We want a wheelchair that partly drives itself, for our robotics lab and its students. It's a powered chair with a joystick, six sonars that reach 6 m, a panoramic camera and a laptop. We'll build two a year in a teaching workshop with plain machines. Students must be able to take everything apart, measure it and remake what they break, so a closed commercial chair is no use. Treat it as middle-priced lab equipment: sensible money, nothing exotic.

Riders weigh up to 120 kg. It's for indoor use, at 5 km/h or more and for 4 hours on a charge. Our chargers are 24 V with three-pin XLR plugs. It has to climb the van's 15% ramp, a few metres long, stand still there with the power gone, and roll off a 50 mm step. Driving forwards it must pass an 800 mm doorway, 2 m high, and it must fit a lift 1.4 m deep. Keep it under 130 kg, because the van's ramp takes 250 kg with the rider. A helper must be able to push it with the power off, with up to 400 N on the back. The stop button must work even when every computer has crashed.

People will treat it as furniture. Expect 1,200 N on one footplate when somebody stands on it, 760 N on an armrest, and 300 N anywhere on whatever carries the laptop. That laptop is 244 x 200 mm, talks RS-232, and should face either the rider or the people ahead. Nothing may stay in the way when the rider gets in or out. Batteries get changed between sessions without tools.

## Design

I start with the weight. I estimate the chair at 115 kg, so with its rider it is 235 kg, or 2,310 N. On the 15% ramp, gravity takes 342 N and rolling resistance, at 2%, another 46 N. On wheels of 175 mm radius that is 388 x 0.175 / 2 = 34 N m each. The other hard cases come from people: standing on a footplate, leaning on an armrest, resting on the laptop's table.

**Two motors beside the batteries**

I drive the rear wheels and let two casters trail in front. Driving the middle wheels would turn in less space, but it needs casters at both ends and suspension to keep six wheels on the floor. Two driven wheels also steer the chair and measure its path.

Motors in line with the axle are the obvious layout. With brake and encoder each motor is 203 mm long, so two take 406 of the 516 mm between the tyres. That leaves 55 mm a side for all the gearing, and no room for batteries between them. So I turn the motors to point forward, under the chassis rails, and the two 12 V 45 Ah batteries sit between them.

That needs a right-angle gearbox. A single-start worm would give the ratio in one step, but it locks, and a helper couldn't push the chair. I use a five-start worm on 40 teeth, with a lead angle of 23.6 degrees, then spur gears of 17 and 61 teeth: 8 x 3.59 = 28.7 to 1. A 250 W motor at 2,650 rpm turns the wheel at 92 rpm, which is 6.1 km/h. At 77% efficiency the wheel gets 20 N m rated and 75 N m peak. The ramp's 34 N m is above the rating, so it is a short-time load, which a few metres allow. It draws about 25 A a motor, within the 80 A fuse.

Each motor has a spring-applied brake of 1.5 N m. Through the gears that is 43 N m at the wheel, against 30 to hold on the ramp. A hand lever releases it for pushing, and also opens the coil's circuit, so the power module won't drive.

The worm set is bought as a matched pair, since we can't grind its thread. Shafts and spur gears are 42CrMo4, turned and hobbed. The gearcases are milled from aluminium blocks: four a year don't pay for a casting pattern.

**Keeping both drive wheels down**

On a rigid frame with four wheels, an uneven floor lifts one. If that is a drive wheel, the chair slews and its odometry is wrong. Each gearbox therefore hangs under a boxed steel arm that pivots 225 mm ahead of the axle, with a coil spring behind it. Six degrees give about 24 mm at the wheel, and a rubber buffer ends the travel. Anti-tip rollers at the arms' tails hang 62 mm over the floor. That leaves 12 mm when the wheels drop off a 50 mm step, and about 28 mm at the foot of the ramp.

**A frame in two halves**

The chassis is welded in S235, with rails and end beams of 40 x 30 x 2 box section. The seat is a second frame, with four legs that drop into posts on the chassis and are held by star knobs. To change batteries, undo the knobs, unplug the seat's leads, lift the seat off, then unplug each battery case, open its strap's buckle and lift it by its webbing handles. A drawer would avoid lifting the seat, but the wheels and motors close both sides.

The footplate settles the seat frame's steel. With the legrest drawn out, 1,200 N acts 420 mm ahead of the front leg. On a 30 x 30 x 2 rail that is 504 N m / 1,865 mm3 = 270 MPa, too much for S235, so the rails are S355. The legrest's hanger is 26.9 x 3.2 pipe, also S355. At its upper weld the lever is 326 mm: 391 N m / 1,266 mm3 = 309 MPa, or 326 with the twist. The legrests swing outward and lift off, and the footplates fold up.

**Laptop, joystick and sensors**

A table across both armrests would shut the rider in. Mine stands on a column beside the left armrest. Its arm latches over the knees and swings 90 degrees outward; the table turns 210 degrees on a friction washer, so the screen faces the rider or forwards. With 300 N on the far corner, 345 mm ahead of the post, the 25 x 12 mm arm sees 104 N m / 600 mm3 = 172 MPa, about 217 with twist, and hardly more however the table is turned.

The joystick unit is on the right armrest, with the stop button on its slope, away from the stick. The button sits in the coil circuit of the power module's main relay; its wires only pass through the joystick board, so it cuts the drives and sets the brakes with that board dead.

A pod at each front corner of the seat holds three sonars, looking forward, diagonally and sideways. For the camera I considered a ring of four, which means four leads and pictures to join. One camera looking up at a convex mirror gives the whole circle in one picture. A clear tube carries the mirror, so no post blocks the view. It stands on a telescopic mast behind the rider, its window more than 1.5 m up.

Five small boards on a CAN bus lie in a tray under the seat: three for sonars, one for the encoders and one gateway with RS-232. All share one outline, as does the joystick's. Motor leads are clipped along the rails. The camera and laptop leads have spare loops for the mast's 98 mm travel and the table's turn.

**Making and building two**

No piece gets a mould or a die of its own. Frames are sawn, bent, laser-cut and welded; pods, footplates and the joystick housing are sintered nylon, whose ribs and bosses cost no mould. Tyres, bearings, motors, brakes and the power module are bought; the six small boards are our own. Weldments are painted first. Gearboxes are built on the bench and bolted into their arms, the arms pinned to the chassis, then come wheels, batteries, the finished seat, backrest, table and mast.

**What holds and what doesn't**

- Speed: met by the sums, 6.1 km/h.
- Four hours: to be tested. Level driving takes 46 N x 1.7 m/s = 78 W at the wheels, about 200 W from the batteries with electronics, so 800 of their nominal 1,080 Wh.
- Ramp: met on torque, for short climbs only. Holding: met by brake torque. Hand pushing: the lead angle allows it, but the drag of gears and motors on top of the 46 N has to be measured.
- 50 mm step: the rollers clear it; the buffer's stop under a full load is to be tested.
- Doorway: met, 711 mm wide over the sonars' screws with the casters trailing. Casters swinging round sweep 868 mm, so reversing direction in a doorway can jam.
- Height: met, 1,769 mm with the mast fully up. Lift: met, 1,210 mm with the legrests drawn out.
- Mass: estimated at 115 kg, to be weighed. With a 120 kg rider that is 235 of the 250 kg that the van's ramp takes.
- Armrest: met, 760 x 260 / 4 = 49 N m, 86 MPa in the 22 x 2 tube. On the joystick unit, 115 mm ahead of the post, it is 87 N m and 151 MPa, in S235.
- Push bar: met with both uprights sharing, at about 150 MPa. 400 N on one upright alone gives about 300 MPa at the foot of its spigot, in S355, without its weld; that sum is due before release, with a thicker spigot and a wider hoop tube to take it if it fails.
- Laptop table: not shown. The arm's 220 MPa at the worst corner is within S355, but leaves out the weld at its post; count that in, and thicken the arm if needed.
- Footplate: missed. The tube sums stay under 355 MPa, but they leave out the weld and the bend, where I expect local yield from roughly 750 N. The hanger needs a larger pipe, a taller post head and a gusset above its upper weld, sized for the full 1,200 N with weld and bend counted, which adds some weight. The seat rail's 270 MPa leaves out the front leg's weld, and needs the same sum. A legrest must be proof-loaded before anyone stands on one. An empty chair would also tip forward: even with the legrest at its shortest, 1,200 N acts 295 mm ahead of where trailing casters touch the floor, which is 354 N m against roughly 290 from the chair's own weight. Each legrest therefore needs a rubber foot below its tube to catch the chair, reset with the legrest's length; a roller would let it run off, since the braked wheels are then in the air. The foot's gap has to be worked out to clear the ramp's foot and the 50 mm step. The model below has neither the stronger hanger nor the rubber feet, and nothing should be built from it until both are in.
- Sonar range, XLR charging, RS-232 and the stop circuit: met by the units chosen and their wiring.
- Getting in and out: met with the table swung out. A legrest swings only once its caster trails; otherwise it has to be lifted out.
- Battery change: met without tools, but the seat carries the mast and laptop, so it takes two people.
- Cost: not costed; a priced parts list has to come first.
- Remaking what breaks: open. Turned, milled and welded pieces suit plain machines; worm sets, laser-cut sheet and sintered nylon must be ordered, and the lab has to say whether that will do.

One more weak spot: no sonar looks backwards; only the camera does. So the gateway board refuses any reverse command from the laptop, and only the rider's stick may back the chair. And the pods aren't handles: 760 N at a pod's outer edge would put about 425 MPa in a 4 mm bracket, which would bend. People will lean there all the same, so the bracket is 5 mm S355: 425 x 16 / 25 = 272 MPa. Its bolts, 13 mm above its lower edge, then pull 94 / 0.013 = 7.2 kN on the rail's 2 mm wall, which has to be checked and may need a backing plate.

design.py (build123d, millimetres) builds the pieces and their assembly, and ends with product, the parts list, where each made piece names the folder of its shop programs. Its other words: bodies: what moves as one, the first standing still; joins: how the copies of a body hold; joints: a tree, each at 0 in the pose drawn; stops: copies that meet at the end of a range; couples: gears, screws, belts and cables; rolls: how it runs on the floor; springs: their two ends; cables: drawn only; order: each copy with the way it comes from, and how far; show: about six seconds of the product at work; along: threaded on before the wire is fixed; carries: the load of its use; yearly: how many are made in a year; spec: the ratings, loads, sizes and flows of such a product; drives: what moves each axis; tools: tool points with their payload. Part 1 of 5:

FILE: design.py
"""Semi-autonomous robotic wheelchair: a rear-drive power chair with six sonars, a panoramic camera and a laptop.

x points to the rider's left, y to the rear, z up; y = 0 is the drive axle.
"""

import functools
import math

from build123d import *


# Wheels
TRACK, DRIVE_R, DRIVE_W = 592, 175, 76
BEAD_R, BEAD_HALF, RIM_R, RIM_T, RIM_BEND = 102, 24, 114, 2.5, 6  # rim for a 3.00-8 tyre
RIM_PCD, RIM_BOLTS, HUB_D, BEAD_GRIP = 84, 5, 40, 0.975
CASTER_X, CASTER_Y, CASTER_R, CASTER_W, TRAIL = 262, -560, 127, 80, 45
CASTER_TURN = (-100, -137)
CASTER_BEAD_R, CASTER_RIM_R, CASTER_HALF, CASTER_PCD = 51, 60, 22, 70  # rim for a 3.00-4 tyre
RIM_PILOT_D, RIM_PILOT_L = 20, 20
FORK_T, FORK_GAP, FORK_TOP, FORK_W, CROWN_T, CROWN_HOLE = 5, 88, 270, 48, 6, 18.2
HEAD_D, HEAD_Z, HEAD_H, HEAD_SEAT, STEM_WASHER_T = 45, 274, 86, 55, 4

# Chassis
WALL, BOX = 2, 30
RAIL_X, RAIL_Z, RAIL_H, RAIL_REAR = 213, 310, 40, 128
RAIL_FRONT, RAIL_TOP, RAIL_IN, RAIL_OUT = CASTER_Y + BOX / 2, RAIL_Z + RAIL_H / 2, RAIL_X - BOX / 2, RAIL_X + BOX / 2
BRACE_D, BRACE_Z = 25, 345
BEAM_SLEEVE_D, BRACE_SLEEVE_D = 20, 16
BRACE_Y = RAIL_FRONT - BRACE_D / 2
POST_Y, POST_H, POST_KNOB_Z = (-450, -60), 64, 25
STAY_D, STAY_Z = 16, 385
SHELF_T, SHELF_Z, SHELF_W, SHELF_L = 3, 292, 170, 100
CONTROLLER_Y, CONTROLLER_HOLES = -492, 152
REAR_LAMP_X, CLIP_X, CLIP_H = 165, 178, 7
HARNESS_Y, HARNESS_REACH, HARNESS_BORE, HARNESS_T = (-310, -370), 23, 12, 1.2
PLUG_W, PLUG_L, PLUG_NOSE, FUSE_PLUG_Z, CHARGE_PLUG_AT = 14, 30, 10, 15, (-6, 66)

# Batteries
BATTERY = (165, 197, 170)
CASE_X, CASE_Y, CASE_Z, CASE_W, CASE_L, CASE_H, CASE_T = 86.5, -294, 189, 169, 204, 185, 1.2  # the width is inside, the length outside
CRADLE_W, CRADLE_T, CASE_LID_T, CASE_LIP, STRAP_W, STRAP_T = 20, 3, 4, 15, 38, 1.5
TERMINAL_X, TERMINAL_Y, NOTCH_W, NOTCH_H = 60, 78, 22, 15
HANDLE_X, HANDLE_W, HANDLE_Z, HANDLE_RISE, CASE_PLAY = 31, 20, 179, 8, 2
CRADLE_L, CRADLE_X = CASE_L + 2 * CASE_PLAY + 2 * CRADLE_T, (CASE_W - CRADLE_W - 1) / 2
CROSS_Y = [CASE_Y + way * (CRADLE_L + BOX) / 2 for way in (-1, 1)]

# Suspension
PIVOT_Y, SWING = -225, 6
CHEEK_T, CHEEK_GAP, FLOOR_T = 4, 44.4, 5
BRIDGE_Y, BRIDGE_L, BRIDGE_H, BRIDGE_T = -155, 96, 17, 3
SLEEVE_D, SLEEVE_L, BUSH_D, BUSH_L, BUSH_PRESS, SPACER_D = 25, 40, 20, 19, 0.04, 16
SPRING_Y, SPRING_Z, SPRING_D, SPRING_WIRE, SPRING_COILS, SPRING_FREE = 95, 180, 36, 5, 10, 114
PERCH_T, CUP_T, CUP_BORE, REBOUND_T = 8, 4, 20, 5
PERCH_Z = SPRING_Z - CUP_T - PERCH_T
BUFFER_X, BUFFER_D, BUFFER_H, BUFFER_PLATE_T, BUFFER_STUD, BUFFER_BULGE = 35, 30, 25, 2, 13, 3  # on the gearcase, ahead of the axle
SPRING_L = RAIL_Z - RAIL_H / 2 - CUP_T - SPRING_Z
ROLLER_Y, ROLLER_Z, ROLLER_D = 235, 87, 50  # the rollers stay clear going down a 50 mm step

# Gearbox, in its own frame (X forward, Y up, Z outboard from the worm)
SPUR_MODULE, PINION_TEETH, GEAR_TEETH, BACKLASH = 1.5, 17, 61, 0.1
WORM_MODULE, WORM_STARTS, WHEEL_TEETH, LEAD_ANGLE, WORM_FLANK, WORM_L = 1.25, 5, 40, 23.6, 21.5, 28
WORM_R = WORM_MODULE * WORM_STARTS / 2 / math.sin(math.radians(LEAD_ANGLE))
WORM_LEAD = 2 * math.pi * WORM_R * math.tan(math.radians(LEAD_ANGLE))
WORM_TIP, WORM_ROOT = WORM_R + WORM_MODULE, WORM_R - 1.25 * WORM_MODULE
WORM_GROOVE, WORM_NECK, WHEEL_TIP, TIP_CLEARANCE = 1, 6, 29.5, 0.3
COUNTER_X, WORM_Y = SPUR_MODULE * (PINION_TEETH + GEAR_TEETH) / 2, 35.1
RATIO, EFFICIENCY = GEAR_TEETH / PINION_TEETH * WHEEL_TEETH / WORM_STARTS, 0.77
MOTOR_RPM, MOTOR_TORQUE, MOTOR_PEAK = 2650, 0.9, 3.4
CASE_FRONT, CASE_TOP, CASE_BACK = 122, 75, 57
LID_Z, GASKET_T, LID_T, LID_BOSS = -36, 0.5, 6, 17
SPLIT_Z, GEAR_FLOOR, RELIEF_Z, WHEEL_FLOOR, BODY_Z, KEYHOLE_Z, BOSS_Z = LID_Z + GASKET_T, -16, -10, 18, 24, 32, 47
GEAR_Z, GEAR_W, GEAR_HUB, WHEEL_W, WHEEL_HUB, END_PLAY = -34, 16, -4, 12, 14, 0.2
NOSE_X, INPUT_X, PILOT_L, AXLE_WAY = 24, 89, 3, 44
SEAL_D, SEAL_BORE, SEAL_W, SEAL_Z, SEAL_SHOULDER = 37, 26, 7, 39, 32
SEAT_FIT, SLIP_FIT = 0.005, -0.01  # on a shaft's radius: m5, and a sliding fit
BORE_FIT, TIGHT_FIT = 0.01, -0.02  # on a bore's diameter: H7 and N7
AXLE_D, COUNTER_D, HUB_Z, HUB_END, AXLE_WASHER_T, AXLE_END = 20, 15, 48, 92, 6, 115
LID_SCREWS = [(110, 63), (110, -2), (66, -45), (-42, -42), (-45, 63), (40, 64)]
LID_SEATS = [(0, "6004", 34), (COUNTER_X, "6002", 25)]  # place, bearing, relief for its inner ring
LID_DOWELS = [(110, 32), (-46, 40)]
MOUNT_SCREWS = [(x, z) for x in (90, -15) for z in (-12, 12)]
KEYS = {"Gear key": (6, 28, AXLE_D, -19), "Hub key": (6, 32, AXLE_D, 70), "Wheel key": (5, 16, COUNTER_D, 4)}  # DIN 6885: width, length, shaft, place
KEY_DEPTH = {5: (3, 2.3), 6: (3.5, 2.8)}
DOG_D, DOG_FLATS, DOG_PLAY, COUPLING_D, COUPLING_L = 10, 6, 0.1, 20, 18
MOTOR_D, MOTOR_L, BELL_L, TIE_R, TIE_SINK, BRAKE_L, BRAKE_R, COVER_L = 76, 115, 32, 31, 16, 30, 29, 26
BRAKE_FLAT, BRAKE_TAPS = 4, [(-24, 0), (24, 0), (0, -18), (0, 18)]
WHEEL_Z = TRACK / 2 - RAIL_X
FLOOR_Z = DRIVE_R + CASE_TOP

# Seat
SEAT_Z, SEAT_FRONT, SEAT_REAR, SLAT_H, SLAT_Y = 455, -548, -5, 15, (-533, -130)
SEAT_MID = SEAT_Z - BOX / 2
LEG_D, LEG_BORE, LEG_LEAD_IN, CAP_PLATE_T, BOARD_T, CLOTH = 22, 16, 1.5, 3, 12, 1
CUSHION, CUSHION_Y = (406, 490, 67, 40, 30), -296  # width, length, height, corner, edge
SEAT_SCREW_X, SEAT_SCREW_BACK = 150, 5
BELT_Y, BELT_BUCKLE_X, BELT_END_T, BELT_BOLT_X = -110, -29, 2, 217
BACK_LEAN, HOOP_D, HOOP_X, HOOP_H, HOOP_SHOULDER, HOOP_CROWN, HOOP_R = 9, 25, 198, 590, 574, 60, 50
HOOP_PATH = [(-HOOP_X, 0, 0), (-HOOP_X, 0, HOOP_SHOULDER), (-HOOP_CROWN, 0, HOOP_H), (HOOP_CROWN, 0, HOOP_H), (HOOP_X, 0, HOOP_SHOULDER), (HOOP_X, 0, 0)]
SPIGOT_D, SPIGOT_L, SPIGOT_BOLT, SPIGOT_HOLE = 20.7, 70, 40, 20
BACK_PAD, BACK_PAD_Z = (324, 444, 60, 20, 12), 307
BANDS, BAND_T, BAND_EDGE, PAD_SCREW_X = {"upper": (310, 218), "lower": (128, 114)}, 1.5, 25, 120
BACK_STRAP_W, BACK_STRAP_T, HOOP_TIES, HOOP_TIE_TURN, BACK_CLIPS = 25, 4, (275, 100), 115, (148, 166)
TUBE_D, TUBE_R = 22, 44
ARM_X, ARM_Y, ARM_SPAN, ARM_FOOT, ARM_Z = 250, -250, 260, 415, 655
ARM_PATH = [(0, -ARM_SPAN / 2, ARM_FOOT - ARM_Z), (0, -ARM_SPAN / 2, 0), (0, ARM_SPAN / 2, 0), (0, ARM_SPAN / 2, ARM_FOOT - ARM_Z)]
ARM_PAD, ARM_PAD_X, ARM_PLATE_T, ARM_WALL = (44, 300, 20, 16, 10), 5, 4, 23
PANEL_T, PANEL_SCREWS = 3, (-140, -95)
ARM_STUD_L, ARM_DOG = 20, (5.5, 3)  # diameter and length of the point on a knob's stud

# Legrests
LEG_X, LEG_Y, LEG_POST_D, LEG_SWING, LEG_HEAD_D, LEG_HEAD_H = 244, -531, 25, 90, 44, 35
LEG_FRONT, LEG_REAR, LEG_DEPTH = 25, 20, 58
LATCH_Z, LATCH_PIN, LATCH_TRAVEL, LEG_STOP_Z, LEG_SECTOR_Z, LEG_FLAT = -18, 7, 7, -48, -42, 13
LEG_STOP_FACE, LEG_RAMP_Y, LEG_RAMP_ANGLE = 5.2, -6.5, 20
FOOT_Y, FOOT_X, FOOT_Z, FOOT_FLIP = -790, 208, 198, 99
FOOT_REACH, FOOT_HALF, FOOT_EAR, FOOT_HEEL, FOOT_BOLT_Z = LEG_X - FOOT_X, 16, 34, 21, -10
FOOT_GAP, FOOT_WASHER_T = 2, 2.5
HANGER_D, HANGER_WALL, HANGER_R, HANGER_KNEE, SHIN_ANGLE, SHIN_L = 26.9, 3.2, 54, 94, 37, 245  # DN 20 pipe
FOOT_TUBE_D, FOOT_TUBE_WALL, FOOT_TUBE_R, FOOT_TUBE_END, SHIN_HOLES = 20, 4, 40, 55, range(70, 171, 20)  # along the shin from the knee
KNEE, SHIN = Vector(0, -HANGER_KNEE, LEG_HEAD_H / 2), Vector(0, 0, -1).rotate(Axis.X, -SHIN_ANGLE)
HANGER_PATH = [Vector(0, -LEG_FLAT, KNEE.Z), KNEE, KNEE + SHIN * SHIN_L]
FOOT_TUBE_PATH = [KNEE + SHIN * FOOT_TUBE_END, KNEE + SHIN * ((FOOT_Y - LEG_Y - KNEE.Y) / SHIN.Y), Vector(0, FOOT_Y - LEG_Y, FOOT_Z - 33 - SEAT_Z)]

# Sonar pods and lamps, from the rail's outer face at the pod's middle
POD_Y, POD_Z, POD_H, POD_WALL, BRACKET_T, BRACKET_R = -448, 459, 69, 5, 5, 8
POD_PLAN = [(20, -47), (84, -47), (124, -7), (124, 48), (20, 48)]
SONARS = [((52, -47), (0, -1), (-1, 0, 0)), ((104, -27), (1, -1), (1, 1, 0)), ((124, 20), (1, 0), (0, 0, 1))]  # place, the way it looks, the way its ear points
SONAR_D, SONAR_FOIL, SONAR_Z, SONAR_EAR = 43, 32, 34, 25
POD_SCREWS, POD_BOLTS, POD_GLAND = [(28, 24), (99, -21), (96, 40)], (-37, 28), (58, 22)
POD_LEADS = [(2.5, -3, -2), (2.5, 3, -2), (2.5, 0, 3)]  # diameter and place in the grommet
LAMP_D, LAMP_AT, LAMP_DROP = 58, (52, -17), 30
SPEAKER, SPEAKER_AT = (60, 56, 158), (84, 36)
SPEAKER_SCREWS = [(70, 22), (98, 22)]

# Electronics under the seat
TRAY_T, TRAY_Z, TRAY_FRONT, TRAY_REAR, TRAY_BOLTS = 2, 396, -530, -240, (-503, -255)
NODE, NODE_HOLES, NODE_Y, NODE_PITCH, NODE_LIFT = (74, 60, 1.6), (66, 52), -478, 77, 8
NODE_PORTS, PLUG_H = {"in": (-18, -24), "out": (18, -24), "a": (-16, 24), "b": (16, 24)}, 7
GROMMET_AT, GROMMET_D, SIDE_GLAND, ENCODER_SOCKET_AT = (120, -405), 20, (-426, 413), (182, -392)
HOOD_W, HOOD_Y, HOOD_H, HOOD_T, HOOD_R, HOOD_FOOT = 387, (-512, -305), 51, 1.5, 2, 18
HOOD_SCREWS = [(x, y) for x in (-140, 0, 140) for y in (HOOD_Y[0] - HOOD_FOOT / 2, HOOD_Y[1] + HOOD_FOOT / 2)]
HOOD_GLANDS, HOOD_GLAND_D = [(170, HOOD_Y[0], 34), (-100, HOOD_Y[1] - HOOD_T, 14)], 10
CONVERTER_AT, CONVERTER_HOLES, BRANCH_FUSE_AT = (-100, -350), 86, (30, -350)

# Joystick unit
CONSOLE_AT, CONSOLE_W, CONSOLE_WALL, CONSOLE_EDGE = (-255, -495, 636), 96, 2.5, 10
RAMP_ANGLE, RAMP_L, RAMP_H, KEEL, DECK, NOSE, CONSOLE_REAR, COVER_H = 44, 175, 54, (-33, 32), 92, 200, 45, 11
RAMP = Location(Plane((0, *KEEL), x_dir=(-1, 0, 0), z_dir=(0, math.sin(math.radians(RAMP_ANGLE)), math.cos(math.radians(RAMP_ANGLE)))))
NOSE_Y, CHARGE_Z = KEEL[0] - RAMP_L * math.cos(math.radians(RAMP_ANGLE)), 177
STICK_Y, STICK_TILT, STOP_AT, CONSOLE_BOARD_S = 10, 15, (-16, 140), 95
BUTTONS_AT = [(x, s) for s in (112, 88) for x in (22, -22)]  # on/off, mode and speed, horn, lamps
CONSOLE_GLAND, GLAND_D, CONSOLE_LEADS = (-28, 0), 16, [(5, 0, 4.2), (7, 0, -3)]
CONSOLE_SCREW_X, CONSOLE_SCREW_S, CONSOLE_SCREW_Y, NECK_SCREW_Y, NECK_SEAT = 35, 158, 30, 20, 37.4
STRUT_T, STRUT_L, STRUT_DROP, WEB_T = 6, 134, 68, 4

# Laptop
COLUMN_AT, COLUMN_W, COLUMN_L, COLUMN_H, COLUMN_BORE, COLUMN_DEPTH = (220, -300), 30, 45, 176, 20, 62
COLUMN_SCREWS, COLUMN_LATCH_Z, COLUMN_STOP_Z, COLUMN_PAD_T = [(-4, -14), (-4, 14)], -32, -54, 6
COLUMN_TOP = SEAT_Z + COLUMN_PAD_T + COLUMN_H
DESK, DESK_AT, DESK_PCD, DESK_SWING, DESK_TURN = (314, 240, 5), (-67, -225), 80, 90, 210
DESK_EDGE = 0.5  # the rider turns the desk by its rim
DESK_ARM_Z, DESK_ARM_T, DESK_ARM_W, DESK_ELBOW, DESK_HEAD_D = 692, 12, 25, -110, 72
DESK_HUB_D, DESK_HUB_T, DESK_SPIGOT, DESK_WASHER_T, DESK_PIN_D, DESK_PIN_ANGLE = 96, 8, 16, 1, 6, 135
DISC_SPRING, DISC_FITTED, DESK_RETAINER_T = (31.5, 16.3, 0.8, 1.85), 1.2, 3  # outside, bore, thickness, free height: 640 N as fitted
LAPTOP, LAPTOP_AT, LID_OPEN, LID_HINGE = (244, 200, 24), (4, 0), 98, (93, 30)
TAPE, TAPE_X = (50, 150, 2), 85

# Mast and camera, heights over the middle of the push bar
CLAMP_W, CLAMP_H, CLAMP_SCREW_Y, STUD_D, CLAMP_KNOB_Z = 34, 92, 26, 16, 78
SOCKET_D, SOCKET_H, SOCKET_FLOOR, SOCKET_KNOB_Z, MAST_D = 42, 42, 6, 27, 28
COLLAR_D, COLLAR_Z, COLLAR_H, COLLAR_GRIP, COLLAR_KNOB_Z = 36, 191, 35, 15, 25
SLIDER_Z, SLIDER_L, SLIDER_FOOT, SLIDER_PLUG = 143, 204, 10, TUBE_D - 2 * WALL - 0.2
TILT_Z, TILT_R, TILT, TILT_WASHER_T, HEAD_TOP = 397, 14, 31, 1, 76
KNUCKLE_R, KNUCKLE_CHEEK, TILT_PLATE_T, TILT_PIN_Z = 15, 7, 2, 24
MAST_TIES, TIE_EYE = (310, 338), 6
BIGHT_X, BIGHT_Y, BIGHT_Z, BIGHT_R = 60, 16, 484, 24  # slack in the camera's leads for the mast's travel, behind the back pad
PLATFORM_T, PLATFORM_SCREWS, OPTIC_X, TRIPOD_X = 4, [(10, -9), (10, 9)], -35, -22
CAMERA_D, CAMERA_H, BARREL_H, BARREL_THREAD = 68, 40, 66, 48
GLASS_D, GLASS_L, GLASS_SEAT, CAP_D, CAP_H = 60, 78, 5, 88, 20
MIRROR_R, MIRROR_RIM, MIRROR_FOCUS, NEEDLE_SHANK = 27, 3, 8.5, 2.9
MIRROR_H = MIRROR_RIM + MIRROR_R**2 / (4 * MIRROR_FOCUS)

PITCH = {3: 0.5, 4: 0.7, 5: 0.8, 6: 1, 8: 1.25, 10: 1.5, 12: 1.75}
BEARINGS = {"6000": (10, 26, 8), "6002": (15, 32, 9), "6003": (17, 35, 10), "6004": (20, 42, 12)}
X, Y, Z = Vector(1, 0, 0), Vector(0, 1, 0), Vector(0, 0, 1)
FOOT = (Align.CENTER, Align.CENTER, Align.MIN)
CUT = Mode.SUBTRACT


# Sketches and features

def outline(*corners, on=Plane.XY):
    """A polygon; a corner's third number is its radius."""
    with BuildSketch(on) as sketch:
        Polygon(*[c[:2] for c in corners], align=None)
        for c in corners:
            if len(c) > 2 and c[2]:
                fillet(sketch.vertices().sort_by_distance((*c[:2], 0))[0], c[2])
    return sketch.sketch


def half(*corners):
    """Half the section of a turned piece, as (radius, z); a corner's third number is its chamfer, or its radius if negative."""
    points = []
    for before, (r, z, *edge), after in zip(corners[-1:] + corners, corners, corners[1:] + corners):
        here, size = Vector(r, z), sum(edge)
        points += [tuple(here + (Vector(n[:2]) - here).normalized() * size)[:2] for n in (before, after)] if size > 0 else [(r, z, -size)]
    return outline(*points, on=Plane.XZ)


def ring(outer, bore, z0, z1, edge=0.3):
    return half((bore / 2, z0, edge), (outer / 2, z0, edge), (outer / 2, z1, edge), (bore / 2, z1, edge))


def oblong(x0, x1, y0, y1, r=0, on=Plane.XY):
    return outline((x0, y0, r), (x1, y0, r), (x1, y1, r), (x0, y1, r), on=on)


def channel(width, height, t, r, on):
    """A strip bent to a U, by its outside sizes."""
    w = width / 2
    return outline((-w, 0, r + t), (w, 0, r + t), (w, height), (w - t, height), (w - t, t, r), (t - w, t, r), (t - w, height), (-w, height), on=on)


def angle(a, b, t, r, on):
    """A strip bent to an L, with its outside corner at the origin."""
    u, v = math.copysign(t, a), math.copysign(t, b)
    return outline((0, 0, r + t), (a, 0), (a, v), (u, v, r), (u, b), (0, b), on=on)


def hollow_bar(w, h):
    with BuildSketch() as sketch:
        RectangleRounded(w, h, WALL + 1)
        RectangleRounded(w - 2 * WALL, h - 2 * WALL, 1, mode=CUT)
    return sketch.sketch


def pipe(d, wall=WALL, on=Plane.XY):
    with BuildSketch(on) as sketch:
        Circle(d / 2)
        Circle(d / 2 - wall, mode=CUT)
    return sketch.sketch


def hexagon(across, z=0):
    with BuildSketch(Plane.XY.offset(z)) as sketch:
        RegularPolygon(across / 2, 6, major_radius=False)
    return sketch.sketch


def boss(d, length, along, *spots, mode=Mode.ADD):
    with Locations(*[Plane(s, z_dir=along) for s in spots]):
        Cylinder(d / 2, length, align=FOOT, mode=mode)


def hole(d, depth, along, *spots):
    boss(d, depth, along, *spots, mode=CUT)


def cross_hole(d, span, along, *centres):
    hole(d, span, along, *[Vector(c) - along * span / 2 for c in centres])


def tapped(d, depth, along, *spots):
    """A blind thread, with the tap drill three pitches deeper."""
    hole(d, depth, along, *spots)
    hole(d - PITCH[d], depth + 3 * PITCH[d], along, *spots)


def drilled(d, depth, along, spot):
    """A blind hole that ends in the drill's point."""
    hole(d, depth, along, spot)
    with Locations(Plane(Vector(spot) + along * depth, z_dir=along)):
        Cone(d / 2, 0, 0.3 * d, align=FOOT, mode=CUT)


def lead_in(d, along, *spots, size=0.5):
    with Locations(*[Plane(s, z_dir=along) for s in spots]):
        Cone(d / 2 + size, d / 2, size, align=FOOT, mode=CUT)


def block(x0, x1, y0, y1, z0, z1, mode=Mode.ADD):
    with Locations(((x0 + x1) / 2, (y0 + y1) / 2, (z0 + z1) / 2)):
        Box(abs(x1 - x0), abs(y1 - y0), abs(z1 - z0), mode=mode)


def bearing_seat(number, fit=BORE_FIT):
    _, d, width = BEARINGS[number]
    return d + fit, width


def circle_of(pcd, count, z=0, first=0):
    return [Vector(pcd / 2, 0, z).rotate(Axis.Z, first + 360 * k / count) for k in range(count)]


def polar(r, a):
    return Vector(r * math.cos(a), r * math.sin(a))


def involute(module, count, z):
    """The section of a gear with 20 degree teeth, one of them on +X."""
    pitch, pressure = module * count / 2, math.radians(20)
    base, tip, root = pitch * math.cos(pressure), pitch + module, pitch - 1.25 * module
    inv = lambda a: math.tan(a) - a
    flank = lambda r: (math.pi * module / 2 - BACKLASH) / 2 / pitch + inv(pressure) - inv(math.acos(min(1, base / r)))
    radii = [max(root, base) + (tip - max(root, base)) * k / 5 for k in range(6)]
    with BuildSketch(Plane.XY.offset(z)) as sketch:
        with BuildLine():
            for k in range(count):
                a, step = 2 * math.pi * k / count, 2 * math.pi / count
                for way in (-1, 1):
                    Spline(*[polar(r, a + way * flank(r)) for r in radii])
                    if base > root:
                        Line(polar(root, a + way * flank(base)), polar(base, a + way * flank(base)))
                ThreePointArc(polar(tip, a - flank(tip)), polar(tip, a), polar(tip, a + flank(tip)))
                ThreePointArc(polar(root, a + flank(radii[0])), polar(root, a + step / 2), polar(root, a + step - flank(radii[0])))
        make_face()
    return sketch.sketch


def keyseat(name):
    width, length, shaft, z = KEYS[name]
    floor = Plane((shaft / 2 - KEY_DEPTH[width][0], 0, z), x_dir=Z, z_dir=X)
    with BuildSketch(floor) as sketch:
        SlotOverall(length, width)
    return sketch.sketch


def keyway(name, z0, z1):
    width, _, shaft, _ = KEYS[name]
    block(0, shaft / 2 + KEY_DEPTH[width][1], -width / 2, width / 2, z0, z1, CUT)


def bent_tube(path, d, radius, wall=WALL):
    with BuildPart() as part:
        with BuildLine() as line:
            FilletPolyline(*path, radius=radius)
        sweep(pipe(d, wall, Plane(path[0], z_dir=Vector(path[1]) - Vector(path[0]))), path=line.wire())
    return part.part


def pad(size, z0, z1, grow=0.0):
    """An upholstered shape: rounded corners, and a rounded edge round the top."""
    w, l, _, corner, edge = size
    with BuildPart() as part:
        extrude(oblong(-w / 2 - grow, w / 2 + grow, -l / 2 - grow, l / 2 + grow, corner + grow, Plane.XY.offset(z0)), z1 + grow - z0)
        fillet(part.edges().group_by(Axis.Z)[-1], edge + grow)
    return part.part


def mirrored(piece, about):
    with BuildPart() as part:
        add(piece)
        mirror(about=about, mode=Mode.REPLACE)
    return part.part


# Chassis

def make_chassis_rail():
    with BuildPart() as part:
        extrude(hollow_bar(RAIL_H, BOX), RAIL_REAR - RAIL_FRONT)
        cross_hole(SLEEVE_D, BOX, Y, (0, 0, PIVOT_Y - RAIL_FRONT))
        cross_hole(CUP_BORE, RAIL_H, X, (0, 0, SPRING_Y - RAIL_FRONT))
        hole(3.3, RAIL_H, X, *[(0, 0, y - RAIL_FRONT) for y in HARNESS_Y])  # for the harness clips
    return part.part


def make_front_beam():
    with BuildPart() as part:
        extrude(hollow_bar(RAIL_H, BOX), CASTER_X - 17.5, both=True)
        cross_hole(HEAD_D, RAIL_H, X, (0, 0, -CASTER_X), (0, 0, CASTER_X))
        cross_hole(BEAM_SLEEVE_D, BOX, Y, (0, 0, 0))
    return part.part


def crush_sleeve(d, length, edge):
    """It keeps an M8 bolt from crushing the tube that it is welded into."""
    r = d / 2 - 0.05
    with BuildPart() as part:
        revolve(half((4.5, -length / 2, 0.3), (r, -length / 2, edge), (r, length / 2, edge), (4.5, length / 2, 0.3)))
    return part.part


def make_beam_sleeve():
    """Its welds lie in the chamfers and are dressed flush."""
    return crush_sleeve(BEAM_SLEEVE_D, BOX, 1.5)


def make_brace_sleeve():
    return crush_sleeve(BRACE_SLEEVE_D, BRACE_D, 0.3)


def make_front_brace():
    with BuildPart() as part:
        extrude(pipe(BRACE_D), CASTER_X - 17.5, both=True)
        cross_hole(HEAD_D, BRACE_D, X, *[(0, CASTER_Y - BRACE_Y, z) for z in (-CASTER_X, CASTER_X)])
        cross_hole(BRACE_SLEEVE_D, BRACE_D, Y, (0, 0, 0))
    return part.part


def make_head_tube():
    """Seats for two 6003 bearings, bored after welding."""
    seat, width = bearing_seat("6003", TIGHT_FIT)
    with BuildPart() as part:
        revolve(half((seat / 2, 0, 0.5), (HEAD_D / 2, 0, 0.5), (HEAD_D / 2, HEAD_H, 0.5), (seat / 2, HEAD_H, 0.5), (seat / 2, HEAD_SEAT), (15, HEAD_SEAT), (15, width), (seat / 2, width)))
    return part.part


def make_cross_member():
    with BuildPart() as part:
        extrude(hollow_bar(BOX, BOX), RAIL_IN, both=True)
    return part.part


def make_fuse_member():
    with BuildPart() as part:
        extrude(hollow_bar(BOX, BOX), RAIL_IN, both=True)
        hole(3.3, WALL, -X, (BOX / 2, 0, -34), (BOX / 2, 0, 34))  # for the main fuse
    return part.part


def make_rear_beam():
    with BuildPart() as part:
        extrude(hollow_bar(RAIL_H, BOX), RAIL_OUT, both=True)
        cross_hole(6.6, BOX, Y, (0, 0, -REAR_LAMP_X), (0, 0, REAR_LAMP_X))
    return part.part


def make_seat_post():
    """A rear knob draws its leg against the wall with the small hole. A front knob's neck passes through the large one
    and seats on its leg, which so floats in the post and takes up the error in the welded frames' pitch."""
    with BuildPart() as part:
        extrude(hollow_bar(BOX, BOX), POST_H)
        hole(10, BOX, X, (0, 0, POST_KNOB_Z))
        hole(20, BOX, -X, (0, 0, POST_KNOB_Z))
    return part.part


def make_post_stay():
    with BuildPart() as part:
        extrude(pipe(STAY_D), RAIL_IN, both=True)
        cross_hole(5.3, STAY_D, Y, (0, 0, 0))
    return part.part


def make_pivot_sleeve():
    with BuildPart() as part:
        revolve(ring(SLEEVE_D, BUSH_D, -SLEEVE_L / 2, SLEEVE_L / 2, 0.5))
    return part.part


def make_spring_cup():
    with BuildPart() as part:
        revolve(half((CUP_BORE / 2, 0, 0.3), (20, 0, 0.3), (20, CUP_T, 0.3), (12.7, CUP_T), (12.7, CUP_T + 6, 0.8), (CUP_BORE / 2, CUP_T + 6, 0.3)))
    return part.part


def make_battery_cradle():
    with BuildPart() as part:
        extrude(channel(CRADLE_L, RAIL_TOP - 5 - CASE_Z + CRADLE_T, CRADLE_T, 3, Plane.YZ), CRADLE_W / 2, both=True)
    return part.part


def make_strap_anchor():
    """It joins a battery's two cradles, and the strap goes under it."""
    with BuildPart() as part:
        extrude(oblong(CRADLE_W / 2 - CRADLE_X, CRADLE_X - CRADLE_W / 2, -CRADLE_W / 2, CRADLE_W / 2), CRADLE_T)
    return part.part


def make_controller_shelf():
    with BuildPart() as part:
        extrude(angle(SHELF_L, BRACE_Z + 13 - SHELF_Z, SHELF_T, 3, Plane.YZ), SHELF_W / 2, both=True)
        hole(9, SHELF_T, Y, *[(0, 0, z - SHELF_Z) for z in (RAIL_Z, BRACE_Z)])
        hole(5.5, SHELF_T, Z, *[(way * CONTROLLER_HOLES / 2, CONTROLLER_Y - RAIL_FRONT, 0) for way in (-1, 1)])
        extrude(oblong(-55, 55, 32, 78, 10), SHELF_T, mode=CUT)  # air for the power module
    return part.part


def notch(x, on, grow=0.0, top=CASE_H + 1):
    w, floor = NOTCH_W / 2 + grow, CASE_H - NOTCH_H - grow
    return outline((x - w, top), (x - w, floor, 6 + grow), (x + w, floor, 6 + grow), (x + w, top), on=on)


def end_openings(on):
    """One notch takes the lead and the other lets the battery's gas out; the slots take the two handles."""
    for way in (-1, 1):
        x, w = way * HANDLE_X, HANDLE_W / 2 + 0.5
        extrude(notch(way * TERMINAL_X, on), CASE_L, both=True, mode=CUT)
        extrude(oblong(x - w, x + w, HANDLE_Z - 2.5, HANDLE_Z, 0.5, on), CASE_L, both=True, mode=CUT)


def make_battery_case():
    """The floor, one end, and a lip for the other."""
    with BuildPart() as part:
        extrude(channel(CASE_L, CASE_H, CASE_T, 2, Plane.YZ), CASE_W / 2, both=True)
        block(-CASE_W, CASE_W, 0, CASE_L, CASE_LIP, CASE_H, CUT)
        end_openings(Plane.XZ)
    return part.part


def make_case_end():
    with BuildPart() as part:
        extrude(oblong(-CASE_W / 2, CASE_W / 2, CASE_LIP, CASE_H), CASE_T)
        end_openings(Plane.XY)
    return part.part


def make_case_side():
    """It reaches below the floor, and so straddles the cradles."""
    with BuildPart() as part:
        extrude(oblong(-CASE_L / 2, CASE_L / 2, -CRADLE_T, CASE_H, 2), CASE_T)
    return part.part


def make_battery_lid():
    w, l = CASE_W / 2 + CASE_T, CASE_L / 2
    with BuildPart() as part:
        extrude(oblong(-w, w, -l, l, 2), CASE_LID_T)
        extrude(oblong(2 - w, w - 2, 2 - l, l - 2, 4), -2)  # plug
    return part.part


# Swing arms

def make_swing_cheek():
    floor, tail = FLOOR_Z + FLOOR_T, CASE_BACK + 5
    with BuildPart() as part:
        extrude(outline((PIVOT_Y - 18, RAIL_Z + 18, 17), (PIVOT_Y - 18, floor, 30), (tail, floor, 6), (tail, 160, 20), (ROLLER_Y + 4, ROLLER_Z - 24, 14),
                        (ROLLER_Y + 24, ROLLER_Z + 2, 14), (132, 186, 40), (88, 290, 20), (PIVOT_Y + 32, 290, 12), (PIVOT_Y + 10, RAIL_Z + 18, 17)), CHEEK_T)
        hole(10.5, CHEEK_T, Z, (PIVOT_Y, RAIL_Z, 0), (ROLLER_Y, ROLLER_Z, 0))
        hole(26, CHEEK_T, Z, (SPRING_Y - 3, SPRING_Z + 26, 0))
    return part.part


def make_swing_floor():
    """The bump buffer stands in its window, with room to bulge."""
    w = BUFFER_D / 2 + BUFFER_BULGE
    with BuildPart() as part:
        extrude(oblong(-45, -PIVOT_Y - 15, -32, 32, 5), FLOOR_T)
        hole(9, FLOOR_T, Z, *MOUNT_SCREWS)
        extrude(oblong(0, 75, -w, w, 10), FLOOR_T, mode=CUT)
    return part.part


def make_swing_bridge():
    """With cheeks and floor it makes a closed box, which takes the twist from the wheel."""
    with BuildPart() as part:
        extrude(channel(BRIDGE_L, BRIDGE_H, BRIDGE_T, 3, Plane.YZ), CHEEK_GAP / 2, both=True)
    return part.part


def make_spring_perch():
    with BuildPart() as part:
        extrude(oblong(-CHEEK_GAP / 2, CHEEK_GAP / 2, -22, 22), PERCH_T)
        hole(8, PERCH_T, Z, (0, 0, 0))  # M8
    return part.part


def make_pivot_spacer():
    with BuildPart() as part:
        revolve(ring(SPACER_D - 0.08, 10.2, -CHEEK_GAP / 2, CHEEK_GAP / 2))
    return part.part


def make_pivot_bush():
    """Its bore is oversize by as much as the press closes it, and runs greased on the spacer with 0.08 of play."""
    bore, r = (SPACER_D + BUSH_PRESS) / 2, (BUSH_D + BUSH_PRESS) / 2
    with BuildPart() as part:
        revolve(half((bore, -BUSH_L, 0.3), (r, -BUSH_L, 0.5), (r, 0), (SLEEVE_D / 2, 0), (SLEEVE_D / 2, 2, 0.3), (bore, 2, 0.5)))
    return part.part


def make_suspension_spring():
    with BuildPart() as part:
        extrude(pipe(SPRING_D, SPRING_WIRE), SPRING_L)
    return part.part


def make_rebound_pad():
    with BuildPart() as part:
        extrude(pipe(BOX, (BOX - 8.5) / 2), REBOUND_T)
    return part.part


def make_anti_tip_roller():
    w = CHEEK_GAP / 2 - 0.4
    with BuildPart() as part:
        revolve(half((SPACER_D / 2 + 0.1, -w, 0.5), (ROLLER_D / 2, -w, 4), (ROLLER_D / 2, w, 4), (SPACER_D / 2 + 0.1, w, 0.5)))
    return part.part


# Gearboxes, packed with grease

def case_outline(z):
    return outline((CASE_FRONT, CASE_TOP, 3), (-CASE_BACK, CASE_TOP, 12), (-CASE_BACK, -CASE_BACK, 25), (75, -CASE_BACK, 25), (CASE_FRONT, -10, 12), on=Plane.XY.offset(z))


def keyhole(z):
    with BuildSketch(Plane.XY.offset(z)) as sketch:
        Circle(28)
        with Locations((COUNTER_X / 2, 0)):
            SlotCenterToCenter(COUNTER_X, 42)
        fillet(sketch.vertices().filter_by(lambda v: 5 < v.X < 25), 12)
    return sketch.sketch


def case_relief():
    """What is milled off round the axle's housing to save weight."""
    with BuildSketch(Plane.XY.offset(RELIEF_Z)) as sketch:
        add(outline((-80, 95), (-27, 95), (-27, 50), (9, 50, 9), (9, 0), (21, 0), (21, -80), (-80, -80)))
        Circle(28, mode=CUT)
        fillet(sketch.vertices().filter_by(lambda v: v.X > 0 and abs(v.Y) < 30), 9)
    return sketch.sketch


def wheel_room(z, gear=False):
    """Room for worm and worm wheel, and with the gear's if asked."""
    with BuildSketch(Plane.XY.offset(z)) as sketch:
        with Locations((COUNTER_X, 0)):
            Circle(31)
        add(outline((COUNTER_X - 31, 0), (COUNTER_X + 31, 0), (COUNTER_X + 31, 49, 10), (COUNTER_X - 31, 49, 10)))
        if gear:
            Circle(50)
            add(outline((0, 0), (COUNTER_X, 0), (COUNTER_X, 49), (0, 49)))
            fillet(sketch.vertices().filter_by(lambda v: v.Y < -10 and 20 < v.X < 50), 10)
    return sketch.sketch


@functools.cache
def make_right_gearcase():
    (big, big_w), (small, small_w), (worm, _) = map(bearing_seat, ("6004", "6002", "6000"))
    with BuildPart() as part:
        extrude(case_outline(SPLIT_Z), BODY_Z - SPLIT_Z)
        extrude(case_relief(), BODY_Z - RELIEF_Z, dir=Z, mode=CUT)
        extrude(keyhole(BODY_Z), KEYHOLE_Z - BODY_Z)
        boss(52, BOSS_Z - KEYHOLE_Z, Z, (0, 0, KEYHOLE_Z))
        extrude(wheel_room(SPLIT_Z, gear=True), GEAR_FLOOR - SPLIT_Z, mode=CUT)
        extrude(wheel_room(GEAR_FLOOR), WHEEL_FLOOR - GEAR_FLOOR, mode=CUT)
        # Axle: way in, seat of a 6004 bearing, shoulder, seat of a 26 x 37 x 7 lip seal
        hole(AXLE_WAY, BODY_Z - GEAR_FLOOR, Z, (0, 0, GEAR_FLOOR))
        hole(big, big_w, Z, (0, 0, BODY_Z))
        lead_in(big, Z, (0, 0, BODY_Z))
        hole(SEAL_SHOULDER, BOSS_Z - BODY_Z, Z, (0, 0, BODY_Z))
        hole(SEAL_D, BOSS_Z - SEAL_Z, -Z, (0, 0, BOSS_Z))
        lead_in(SEAL_D, -Z, (0, 0, BOSS_Z))
        # Countershaft: seat of a 6002 bearing, relieved for its inner ring
        hole(small, small_w, Z, (COUNTER_X, 0, WHEEL_FLOOR))
        hole(25, small_w + 1.5, Z, (COUNTER_X, 0, WHEEL_FLOOR))
        lead_in(small, Z, (COUNTER_X, 0, WHEEL_FLOOR))
        # Worm: one bore for both 6000 bearings and the motor's pilot
        hole(worm, CASE_FRONT - NOSE_X + 8, -X, (CASE_FRONT, WORM_Y, 0))
        hole(19, CASE_FRONT - NOSE_X + 9.5, -X, (CASE_FRONT, WORM_Y, 0))
        lead_in(worm, -X, (CASE_FRONT, WORM_Y, 0))
        tapped(5, 12, -X, *[(CASE_FRONT, WORM_Y + way * TIE_R, 0) for way in (-1, 1)])
        tapped(5, 12, Z, *[(x, y, SPLIT_Z) for x, y in LID_SCREWS])
        hole(5 + TIGHT_FIT, 10, Z, *[(x, y, SPLIT_Z) for x, y in LID_DOWELS])
        tapped(8, 17, -Y, *[(x, CASE_TOP, z) for x, z in MOUNT_SCREWS])
        tapped(8, BUFFER_STUD + 2, -Y, (BUFFER_X, CASE_TOP, 0))
    return part.part


def make_left_gearcase():
    return mirrored(make_right_gearcase(), Plane.XZ)


def dowel_slot():
    """The second dowel only clocks the lid."""
    first, second = map(Vector, LID_DOWELS)
    with BuildSketch(Plane(second + Z * LID_Z, x_dir=first - second, z_dir=Z)) as sketch:
        SlotOverall(6, 5)
    return sketch.sketch


@functools.cache
def make_right_gearcase_lid():
    with BuildPart() as part:
        extrude(case_outline(LID_Z), -LID_T)
        extrude(keyhole(LID_Z - LID_T), LID_T - LID_BOSS)
        for x, name, relief in LID_SEATS:
            seat, width = bearing_seat(name)
            hole(seat, width + END_PLAY, -Z, (x, 0, LID_Z))
            hole(relief, width + 1.5, -Z, (x, 0, LID_Z))
            lead_in(seat, -Z, (x, 0, LID_Z))
        hole(5.5, LID_T, -Z, *[(x, y, LID_Z) for x, y in LID_SCREWS])
        hole(5, LID_T, -Z, (*LID_DOWELS[0], LID_Z))
        extrude(dowel_slot(), -LID_T, mode=CUT)
    return part.part


def make_left_gearcase_lid():
    return mirrored(make_right_gearcase_lid(), Plane.XZ)


def make_gearcase_gasket():
    with BuildPart() as part:
        extrude(case_outline(0), GASKET_T / 2, both=True)
        extrude(wheel_room(0, gear=True), GASKET_T, both=True, mode=CUT)
        cross_hole(5.5, 1, Z, *LID_SCREWS, *LID_DOWELS)
    return part.part


def worm_blank():
    """Along Z from the middle of the thread toward the motor."""
    nose, seat, neck, r, slip = NOSE_X - COUNTER_X, INPUT_X - COUNTER_X, WORM_NECK, DOG_D / 2 + SEAT_FIT, DOG_D / 2 + SLIP_FIT
    return half((0, nose - 8), (slip, nose - 8, 0.5), (slip, nose), (neck, nose), (neck, -WORM_L / 2), (WORM_TIP, -WORM_L / 2), (WORM_TIP, WORM_L / 2), (neck, WORM_L / 2),
                (neck, seat), (r, seat), (r, seat + 20, 0.5), (0, seat + 20))


def make_worm():
    """Worm and wheel are a matched set from a gear maker, since the shop can neither grind a thread nor hob a throat."""
    slope = 2 * math.pi / WORM_LEAD * math.tan(math.radians(WORM_FLANK))
    gap = lambda r: math.pi * WORM_GROOVE / WORM_LEAD + (r - WORM_ROOT) * slope
    radii = [WORM_ROOT + (WORM_TIP - WORM_ROOT) * k / 5 for k in range(6)]
    twist, step, end = 360 * WORM_L / WORM_LEAD, 2 * math.pi / WORM_STARTS, INPUT_X - COUNTER_X + 20
    with BuildSketch(Plane.XY.offset(-WORM_L / 2)) as section:
        with BuildLine():
            for k in range(WORM_STARTS):
                a = math.pi - math.radians(twist / 2) + k * step
                for way in (-1, 1):
                    Spline(*[polar(r, a + way * gap(r)) for r in radii])
                ThreePointArc(polar(WORM_ROOT, a - gap(WORM_ROOT)), polar(WORM_ROOT, a), polar(WORM_ROOT, a + gap(WORM_ROOT)))
                ThreePointArc(polar(WORM_TIP, a + gap(WORM_TIP)), polar(WORM_TIP, a + step / 2), polar(WORM_TIP, a + step - gap(WORM_TIP)))
        make_face()
    with BuildPart() as part:
        revolve(worm_blank())
        cross_hole(3 * WORM_TIP, WORM_L, Z, (0, 0, 0))
        add(Solid.extrude_linear_with_rotation(section.sketch.face(), (0, 0, 0), (0, 0, WORM_L), twist))
        for way in (-1, 1):
            block(way * DOG_FLATS / 2, way * DOG_D, -DOG_D, DOG_D, end - COUPLING_L / 2, end, CUT)
    return part.part


def worm_reach(radius, z, way):
    """The angle to which the worm's thread sweeps a gap of the wheel, on this radius and this far from the wheel's middle."""
    pitch, tip = WORM_LEAD / WORM_STARTS, math.sqrt((WORM_TIP + TIP_CLEARANCE) ** 2 - z**2)
    angles = []
    for k in range(-40, 41):
        a = math.acos((WORM_Y - tip) / radius) * k / 40
        x, y = radius * math.sin(a), WORM_Y - radius * math.cos(a)
        thick = (pitch - WORM_GROOVE) / 2 + BACKLASH - (math.hypot(y, z) - WORM_ROOT) * math.tan(math.radians(WORM_FLANK))
        flank = way * thick + WORM_LEAD * math.atan2(z, y) / math.tau
        angles.append(way * (a - (x - flank) * math.tau / pitch / WHEEL_TEETH))
    return way * max(angles)


def wheel_gap(z):
    floor = WORM_Y - math.sqrt((WORM_TIP + TIP_CLEARANCE) ** 2 - z**2) + 0.02
    radii = [floor + (WHEEL_TIP + 0.2 - floor) * (k / 5) ** 1.5 for k in range(6)]
    with BuildSketch(Plane.XY.offset(z)) as sketch:
        with BuildLine():
            left, right = (Spline(*[polar(r, worm_reach(r, z, way)) for r in radii]) for way in (-1, 1))
            Line(left @ 0, right @ 0)
            Line(left @ 1, right @ 1)
        make_face()
    return sketch.sketch


def make_worm_wheel():
    """Its throat wraps round the worm, so that the teeth touch along lines: 170 MPa at rated torque and 330 at the peak."""
    w = WHEEL_W / 2
    with BuildPart() as gap:
        loft([wheel_gap((w + 0.1) * k / 3) for k in range(-3, 4)])
    with BuildPart() as part:
        revolve(half((COUNTER_D / 2, -w, 0.5), (WHEEL_TIP, -w), (WHEEL_TIP, w), (15, w), (15, WHEEL_HUB, 0.5), (COUNTER_D / 2, WHEEL_HUB, 0.5)))
        Torus(WORM_Y, WORM_ROOT + TIP_CLEARANCE, mode=CUT)
        with PolarLocations(0, WHEEL_TEETH, 180 / WHEEL_TEETH):
            add(gap.part, mode=CUT)
        keyway("Wheel key", -w, WHEEL_HUB)
    return part.part


def countershaft_blank(tip=SPUR_MODULE * (PINION_TEETH / 2 + 1)):
    r, w, z0, z1 = COUNTER_D / 2 + SEAT_FIT, BEARINGS["6002"][2], GEAR_Z - 1, GEAR_Z + GEAR_W + 1
    return half((0, LID_Z - w), (r, LID_Z - w, 0.5), (r, LID_Z), (10, LID_Z), (10, z0), (tip, z0), (tip, z1), (10, z1), (10, -WHEEL_W / 2), (r, -WHEEL_W / 2), (r, WHEEL_FLOOR + w, 0.5), (0, WHEEL_FLOOR + w))


def make_countershaft():
    with BuildPart() as part:
        revolve(countershaft_blank(10.5))
        extrude(involute(SPUR_MODULE, PINION_TEETH, GEAR_Z - 1), GEAR_W + 2, dir=Z)
        extrude(keyseat("Wheel key"), 6, mode=CUT)
    return part.part


def output_gear_blank(tip=SPUR_MODULE * (GEAR_TEETH / 2 + 1)):
    return half((AXLE_D / 2, GEAR_Z, 0.5), (tip, GEAR_Z), (tip, GEAR_Z + GEAR_W), (16, GEAR_Z + GEAR_W, -2), (16, GEAR_HUB, 0.5), (AXLE_D / 2, GEAR_HUB, 0.5))


def make_output_gear():
    with BuildPart() as part:
        extrude(involute(SPUR_MODULE, GEAR_TEETH, GEAR_Z), GEAR_W, dir=Z)
        hole(60, GEAR_W, Z, (0, 0, GEAR_Z))
        revolve(output_gear_blank(30))
        keyway("Gear key", GEAR_Z, GEAR_HUB)
        hole(19, GEAR_W, Z, *circle_of(58, 6, GEAR_Z, 30))
    return part.part


def make_drive_axle():
    r, slip, w = AXLE_D / 2 + SEAT_FIT, AXLE_D / 2 + SLIP_FIT, BEARINGS["6004"][2]
    with BuildPart() as part:
        revolve(half((0, LID_Z - w), (r, LID_Z - w, 0.5), (r, GEAR_HUB), (13, GEAR_HUB, 0.3), (13, BODY_Z, 0.3), (r, BODY_Z), (r, BODY_Z + w), (slip, BODY_Z + w), (slip, HUB_END - 1, 0.5),
                     (4.7, HUB_END - 1), (4.7, HUB_END + 2), (6, HUB_END + 2), (6, AXLE_END, 1.2), (0, AXLE_END)))
        for key in ("Gear key", "Hub key"):
            extrude(keyseat(key), 6, mode=CUT)
    return part.part


def make_seal_sleeve():
    """The seal's lip runs on it, and the axle nut clamps the hub through it to the bearing's inner ring."""
    z = BODY_Z + BEARINGS["6004"][2]
    with BuildPart() as part:
        revolve(half((AXLE_D / 2, z, 0.3), (SEAL_BORE / 2, z, 0.8), (SEAL_BORE / 2, HUB_Z, 0.3), (AXLE_D / 2, HUB_Z, 0.3)))
    return part.part


def make_axle_spacer():
    with BuildPart() as part:
        revolve(ring(26.5, AXLE_D + 0.1, LID_Z, GEAR_Z, 0.2))
    return part.part


def make_countershaft_spacer():
    with BuildPart() as part:
        revolve(ring(20, COUNTER_D + 0.1, WHEEL_HUB, WHEEL_FLOOR, 0.2))
    return part.part


def make_worm_spacer():
    with BuildPart() as part:
        revolve(ring(25.9, 22, INPUT_X + 8 - COUNTER_X, CASE_FRONT - PILOT_L - END_PLAY - COUNTER_X))
    return part.part


def coupling_blank():
    r, end = COUPLING_D / 2, COUPLING_L / 2
    return half((DOG_FLATS / 2, -end), (r, -end, 0.5), (r, end, 0.5), (DOG_FLATS / 2, end))


def make_coupling():
    """It slides over the flats of both motor shaft and worm."""
    with BuildPart() as part:
        revolve(coupling_blank())
        Box(DOG_FLATS + DOG_PLAY, DOG_D + DOG_PLAY, COUPLING_L, mode=CUT)
    return part.part


def make_encoder_cover():
    with BuildPart() as part:
        Cylinder(MOTOR_D / 2 - 2, COVER_L, align=FOOT)
        fillet(part.edges().sort_by(Axis.Z)[-1], 10)
        extrude(oblong(-17, 17, -24, 24, 8), COVER_L - 3, mode=CUT)
        hole(3.4, COVER_L, Z, (-24, 0, 0), (24, 0, 0))
        hole(7, COVER_L, Z, (-24, 0, 6), (24, 0, 6))
        hole(6, 5, Z, (0, 0, COVER_L - 4))
    return part.part


# Wheels and casters

def make_wheel_hub():
    face, r = WHEEL_Z - RIM_T, HUB_D / 2
    with BuildPart() as part:
        revolve(half((AXLE_D / 2, HUB_Z, 0.3), (r, HUB_Z, 1), (r, face - 14), (52, face - 14, 0.5), (52, face, 0.5), (r, face), (r, HUB_END, 1), (AXLE_D / 2, HUB_END, 0.5)))
        keyway("Hub key", HUB_Z, HUB_END)
        hole(8, 14, -Z, *circle_of(RIM_PCD, RIM_BOLTS, face))  # M8
    return part.part


def make_drive_rim():
    """One half of the split rim; it is left bare where the screws clamp it."""
    bore, t = HUB_D / 2 + 0.25, RIM_T
    with BuildPart() as part:
        revolve(outline((bore, 0), (BEAD_R, 0, RIM_BEND + t), (BEAD_R, BEAD_HALF, RIM_BEND), (RIM_R, BEAD_HALF), (RIM_R, BEAD_HALF + t), (BEAD_R - t, BEAD_HALF + t, RIM_BEND + t),
                        (BEAD_R - t, t, RIM_BEND), (bore, t), on=Plane.XZ))
        hole(9, t, Z, *circle_of(RIM_PCD, RIM_BOLTS))
    return part.part

def make_caster_rim():
    """One half of the split rim, with the seat of a 6000 bearing; the pilot's bore is cut with the seat."""
    _, seat, width = BEARINGS["6000"]
    h, bore = CASTER_HALF, RIM_PILOT_D / 2
    with BuildPart() as part:
        revolve(half((bore, 0), (CASTER_BEAD_R, 0, 1), (CASTER_BEAD_R, h), (CASTER_RIM_R, h, 0.5), (CASTER_RIM_R, h + 6, 2), (52, h + 6), (47, h), (seat / 2 - 0.04, h, 0.5), (seat / 2 - 0.04, h - width), (bore, h - width)))
        hole(6.6, h, Z, *circle_of(CASTER_PCD, RIM_BOLTS))
    return part.part


def make_rim_pilot():
    """It is pressed into both halves of a caster's rim, and keeps their bearings in line."""
    with BuildPart() as part:
        revolve(ring(RIM_PILOT_D + 0.08, 16, -RIM_PILOT_L / 2, RIM_PILOT_L / 2, 0.6))
    return part.part


@functools.cache
def make_left_fork_blade():
    # Two halves, welded at the crown, since the brake can't fold so deep a U
    drop, w = CASTER_R - FORK_TOP, FORK_W / 2
    with BuildPart() as part:
        extrude(angle(-FORK_GAP / 2 - FORK_T, drop - 25, FORK_T, 10, Plane((FORK_GAP / 2 + FORK_T, 0, 0), x_dir=X, z_dir=-Y)), 80, both=True)
        extrude(outline((-w, 1), (-w, -66, 50), (TRAIL - 7, drop - 25, 17), (TRAIL + 25, drop - 2, 17), (w, -62, 40), (w, 1), on=Plane.YZ), FORK_GAP, both=True, mode=Mode.INTERSECT)
        hole(CROWN_HOLE, FORK_T, -Z, (0, 0, 0))
        cross_hole(10.5, 2 * FORK_GAP, X, (0, TRAIL, drop))
    return part.part


def make_right_fork_blade():
    return mirrored(make_left_fork_blade(), Plane.YZ)


def make_fork_crown():
    """A doubler under both blades, round the stem."""
    with BuildPart() as part:
        extrude(oblong(-30, 30, -FORK_W / 2, FORK_W / 2, 4), CROWN_T)
        hole(CROWN_HOLE, CROWN_T, Z, (0, 0, 0))
    return part.part


def make_caster_stem():
    bore, _, width = BEARINGS["6003"]
    foot, end = HEAD_Z - FORK_TOP, -FORK_T - CROWN_T
    top = foot + HEAD_SEAT + width
    with BuildPart() as part:
        revolve(half((0, end), (9, end, 0.5), (9, 0), (11.25, 0), (11.25, foot), (bore / 2, foot), (bore / 2, top - 0.5, 0.5), (4.7, top - 0.5), (4.7, top + 2.5), (6, top + 2.5),
                     (6, top + 20, 1.2), (0, top + 20)))
    return part.part


def make_stem_spacer():
    with BuildPart() as part:
        revolve(ring(22, 17.2, BEARINGS["6003"][2], HEAD_SEAT))
    return part.part


def make_stem_washer():
    with BuildPart() as part:
        revolve(ring(22, 12.5, 0, STEM_WASHER_T))
    return part.part


def make_head_cap():
    with BuildPart() as part:
        revolve(half((15, -5), (17.55, -5, 0.5), (17.55, 0), (HEAD_D / 2, 0), (HEAD_D / 2, 3, 1.5), (0, 3), (0, 0), (15, 0)))
    return part.part


def make_caster_spacer():
    with BuildPart() as part:
        revolve(ring(15, 10.2, CASTER_HALF, FORK_GAP / 2))
    return part.part


def make_caster_sleeve():
    inside = CASTER_HALF - BEARINGS["6000"][2]
    with BuildPart() as part:
        revolve(ring(15, 10.2, -inside, inside))
    return part.part


# Seat, backrest and armrests

def seat_rail(outward):
    """Along Z from its front end, X up; each bolt clamps one wall only, and goes in through a larger hole in the other."""
    with BuildPart() as part:
        extrude(hollow_bar(BOX, BOX), SEAT_REAR - SEAT_FRONT + 5)
        split(bisect_by=Plane((0, 0, SEAT_REAR - SEAT_FRONT), z_dir=Z.rotate(Axis.Y, -BACK_LEAN)), keep=Keep.BOTTOM)
        for d, way in ((6.6, outward), (12, -outward)):
            hole(d, BOX, way, *[(0, 0, POD_Y + y - SEAT_FRONT) for y in POD_BOLTS])
        for d, way in ((5.5, -outward), (11, outward)):
            hole(d, BOX, way, *[(0, 0, y - SEAT_FRONT) for y in TRAY_BOLTS])
        for d, way in ((6.6, X), (11, -X)):  # for the lap belt
            hole(d, BOX, way, outward * (BELT_BOLT_X - RAIL_X) + Z * (BELT_Y - SEAT_FRONT))
    return part.part


def make_seat_rail():
    return seat_rail(-Y)


def make_column_rail():
    with BuildPart() as part:
        add(seat_rail(Y))
        for d, way in ((6.6, X), (11, -X)):  # for the screws of the laptop's column
            hole(d, BOX, way, *[(0, COLUMN_AT[0] + x - RAIL_X, COLUMN_AT[1] + y - SEAT_FRONT) for x, y in COLUMN_SCREWS])
    return part.part


def make_rail_cap():
    """It keeps the seat rail's end square under the legrest's twist."""
    w = BOX / 2 - 1
    with BuildPart() as part:
        extrude(oblong(-w, w, -w, w, 2), CAP_PLATE_T)
    return part.part


def make_seat_slat():
    with BuildPart() as part:
        extrude(hollow_bar(SLAT_H, BOX), RAIL_IN, both=True)
        for d, way in ((4.5, X), (10, -X)):  # for a screw, and for its head and driver
            hole(d, SLAT_H, way, *[(0, -SEAT_SCREW_BACK, z) for z in (-SEAT_SCREW_X, SEAT_SCREW_X)])
    return part.part


def make_back_beam():
    with BuildPart() as part:
        extrude(hollow_bar(BOX, BOX), RAIL_OUT, both=True)
        cross_hole(SPIGOT_HOLE, BOX, X, (0, 0, -HOOP_X), (0, 0, HOOP_X))
    return part.part


def make_back_spigot():
    shank = SPIGOT_HOLE / 2 - 0.05
    with BuildPart() as part:
        revolve(half((0, -BOX - 3), (shank, -BOX - 3, 0.5), (shank, 0), (SPIGOT_D / 2, 0), (SPIGOT_D / 2, SPIGOT_L, 1.5), (0, SPIGOT_L)))
        cross_hole(6.6, HOOP_D, Y, (0, 0, SPIGOT_BOLT))
    return part.part


def make_seat_leg():
    """It stands on the chassis rail, with 2 mm of play all round in its post."""
    w = LEG_D / 2
    with BuildPart() as part:
        extrude(oblong(-w, w, -w, w, 2), SEAT_Z - BOX - RAIL_TOP)
        chamfer(part.edges().group_by(Axis.Z)[0], LEG_LEAD_IN)
        drilled(LEG_BORE, 55, -Z, (0, 0, SEAT_Z - BOX - RAIL_TOP))
        cross_hole(8, LEG_D, X, (0, 0, POST_KNOB_Z))  # M8
    return part.part


def make_arm_socket():
    with BuildPart() as part:
        extrude(oblong(RAIL_OUT - ARM_X, ARM_WALL, -16, 16, 2), -BOX)
        hole(TUBE_D + 0.5, BOX, -Z, (0, 0, 0))
        lead_in(TUBE_D + 0.5, -Z, (0, 0, 0))
        hole(8, ARM_WALL, X, (0, 0, -BOX / 2))  # M8
    return part.part


def make_seat_board():
    w, l, _, corner, _ = CUSHION
    with BuildPart() as part:
        extrude(oblong(-w / 2, w / 2, -l / 2, l / 2, corner), BOARD_T)
        hole(3, BOARD_T, Z, *[(way * SEAT_SCREW_X, y + SEAT_SCREW_BACK - CUSHION_Y, 0) for way in (-1, 1) for y in SLAT_Y])
    return part.part


def make_seat_foam():
    return pad(CUSHION, BOARD_T, BOARD_T + CUSHION[2])


def cover(size):
    with BuildPart() as part:
        add(pad(size, 0.5, BOARD_T + size[2], CLOTH))
        add(pad(size, -1, BOARD_T + size[2]), mode=CUT)
    return part.part


def make_seat_cover():
    return cover(CUSHION)


def band_rows(name):
    z, height = BANDS[name]
    return [z + BAND_EDGE, z + height - BAND_EDGE]


def make_back_hoop():
    with BuildPart() as part:
        add(bent_tube(HOOP_PATH, HOOP_D, HOOP_R))
        cross_hole(6.6, HOOP_D, Y, (-HOOP_X, 0, SPIGOT_BOLT), (HOOP_X, 0, SPIGOT_BOLT))
        hole(3.3, 4, -Y, *[(x, HOOP_D / 2, z) for x in (-HOOP_X, HOOP_X) for name in BANDS for z in band_rows(name)])
    return part.part


def make_back_strap():
    """It is welded between the hoop's tubes, flush with their fronts, and carries the back pad."""
    w = HOOP_X - math.sqrt(BACK_STRAP_T * (HOOP_D - BACK_STRAP_T))
    with BuildPart() as part:
        extrude(oblong(-w, w, -BACK_STRAP_W / 2, BACK_STRAP_W / 2), BACK_STRAP_T)
        hole(4.5, BACK_STRAP_T, Z, (-PAD_SCREW_X, 0, 0), (PAD_SCREW_X, 0, 0))
    return part.part
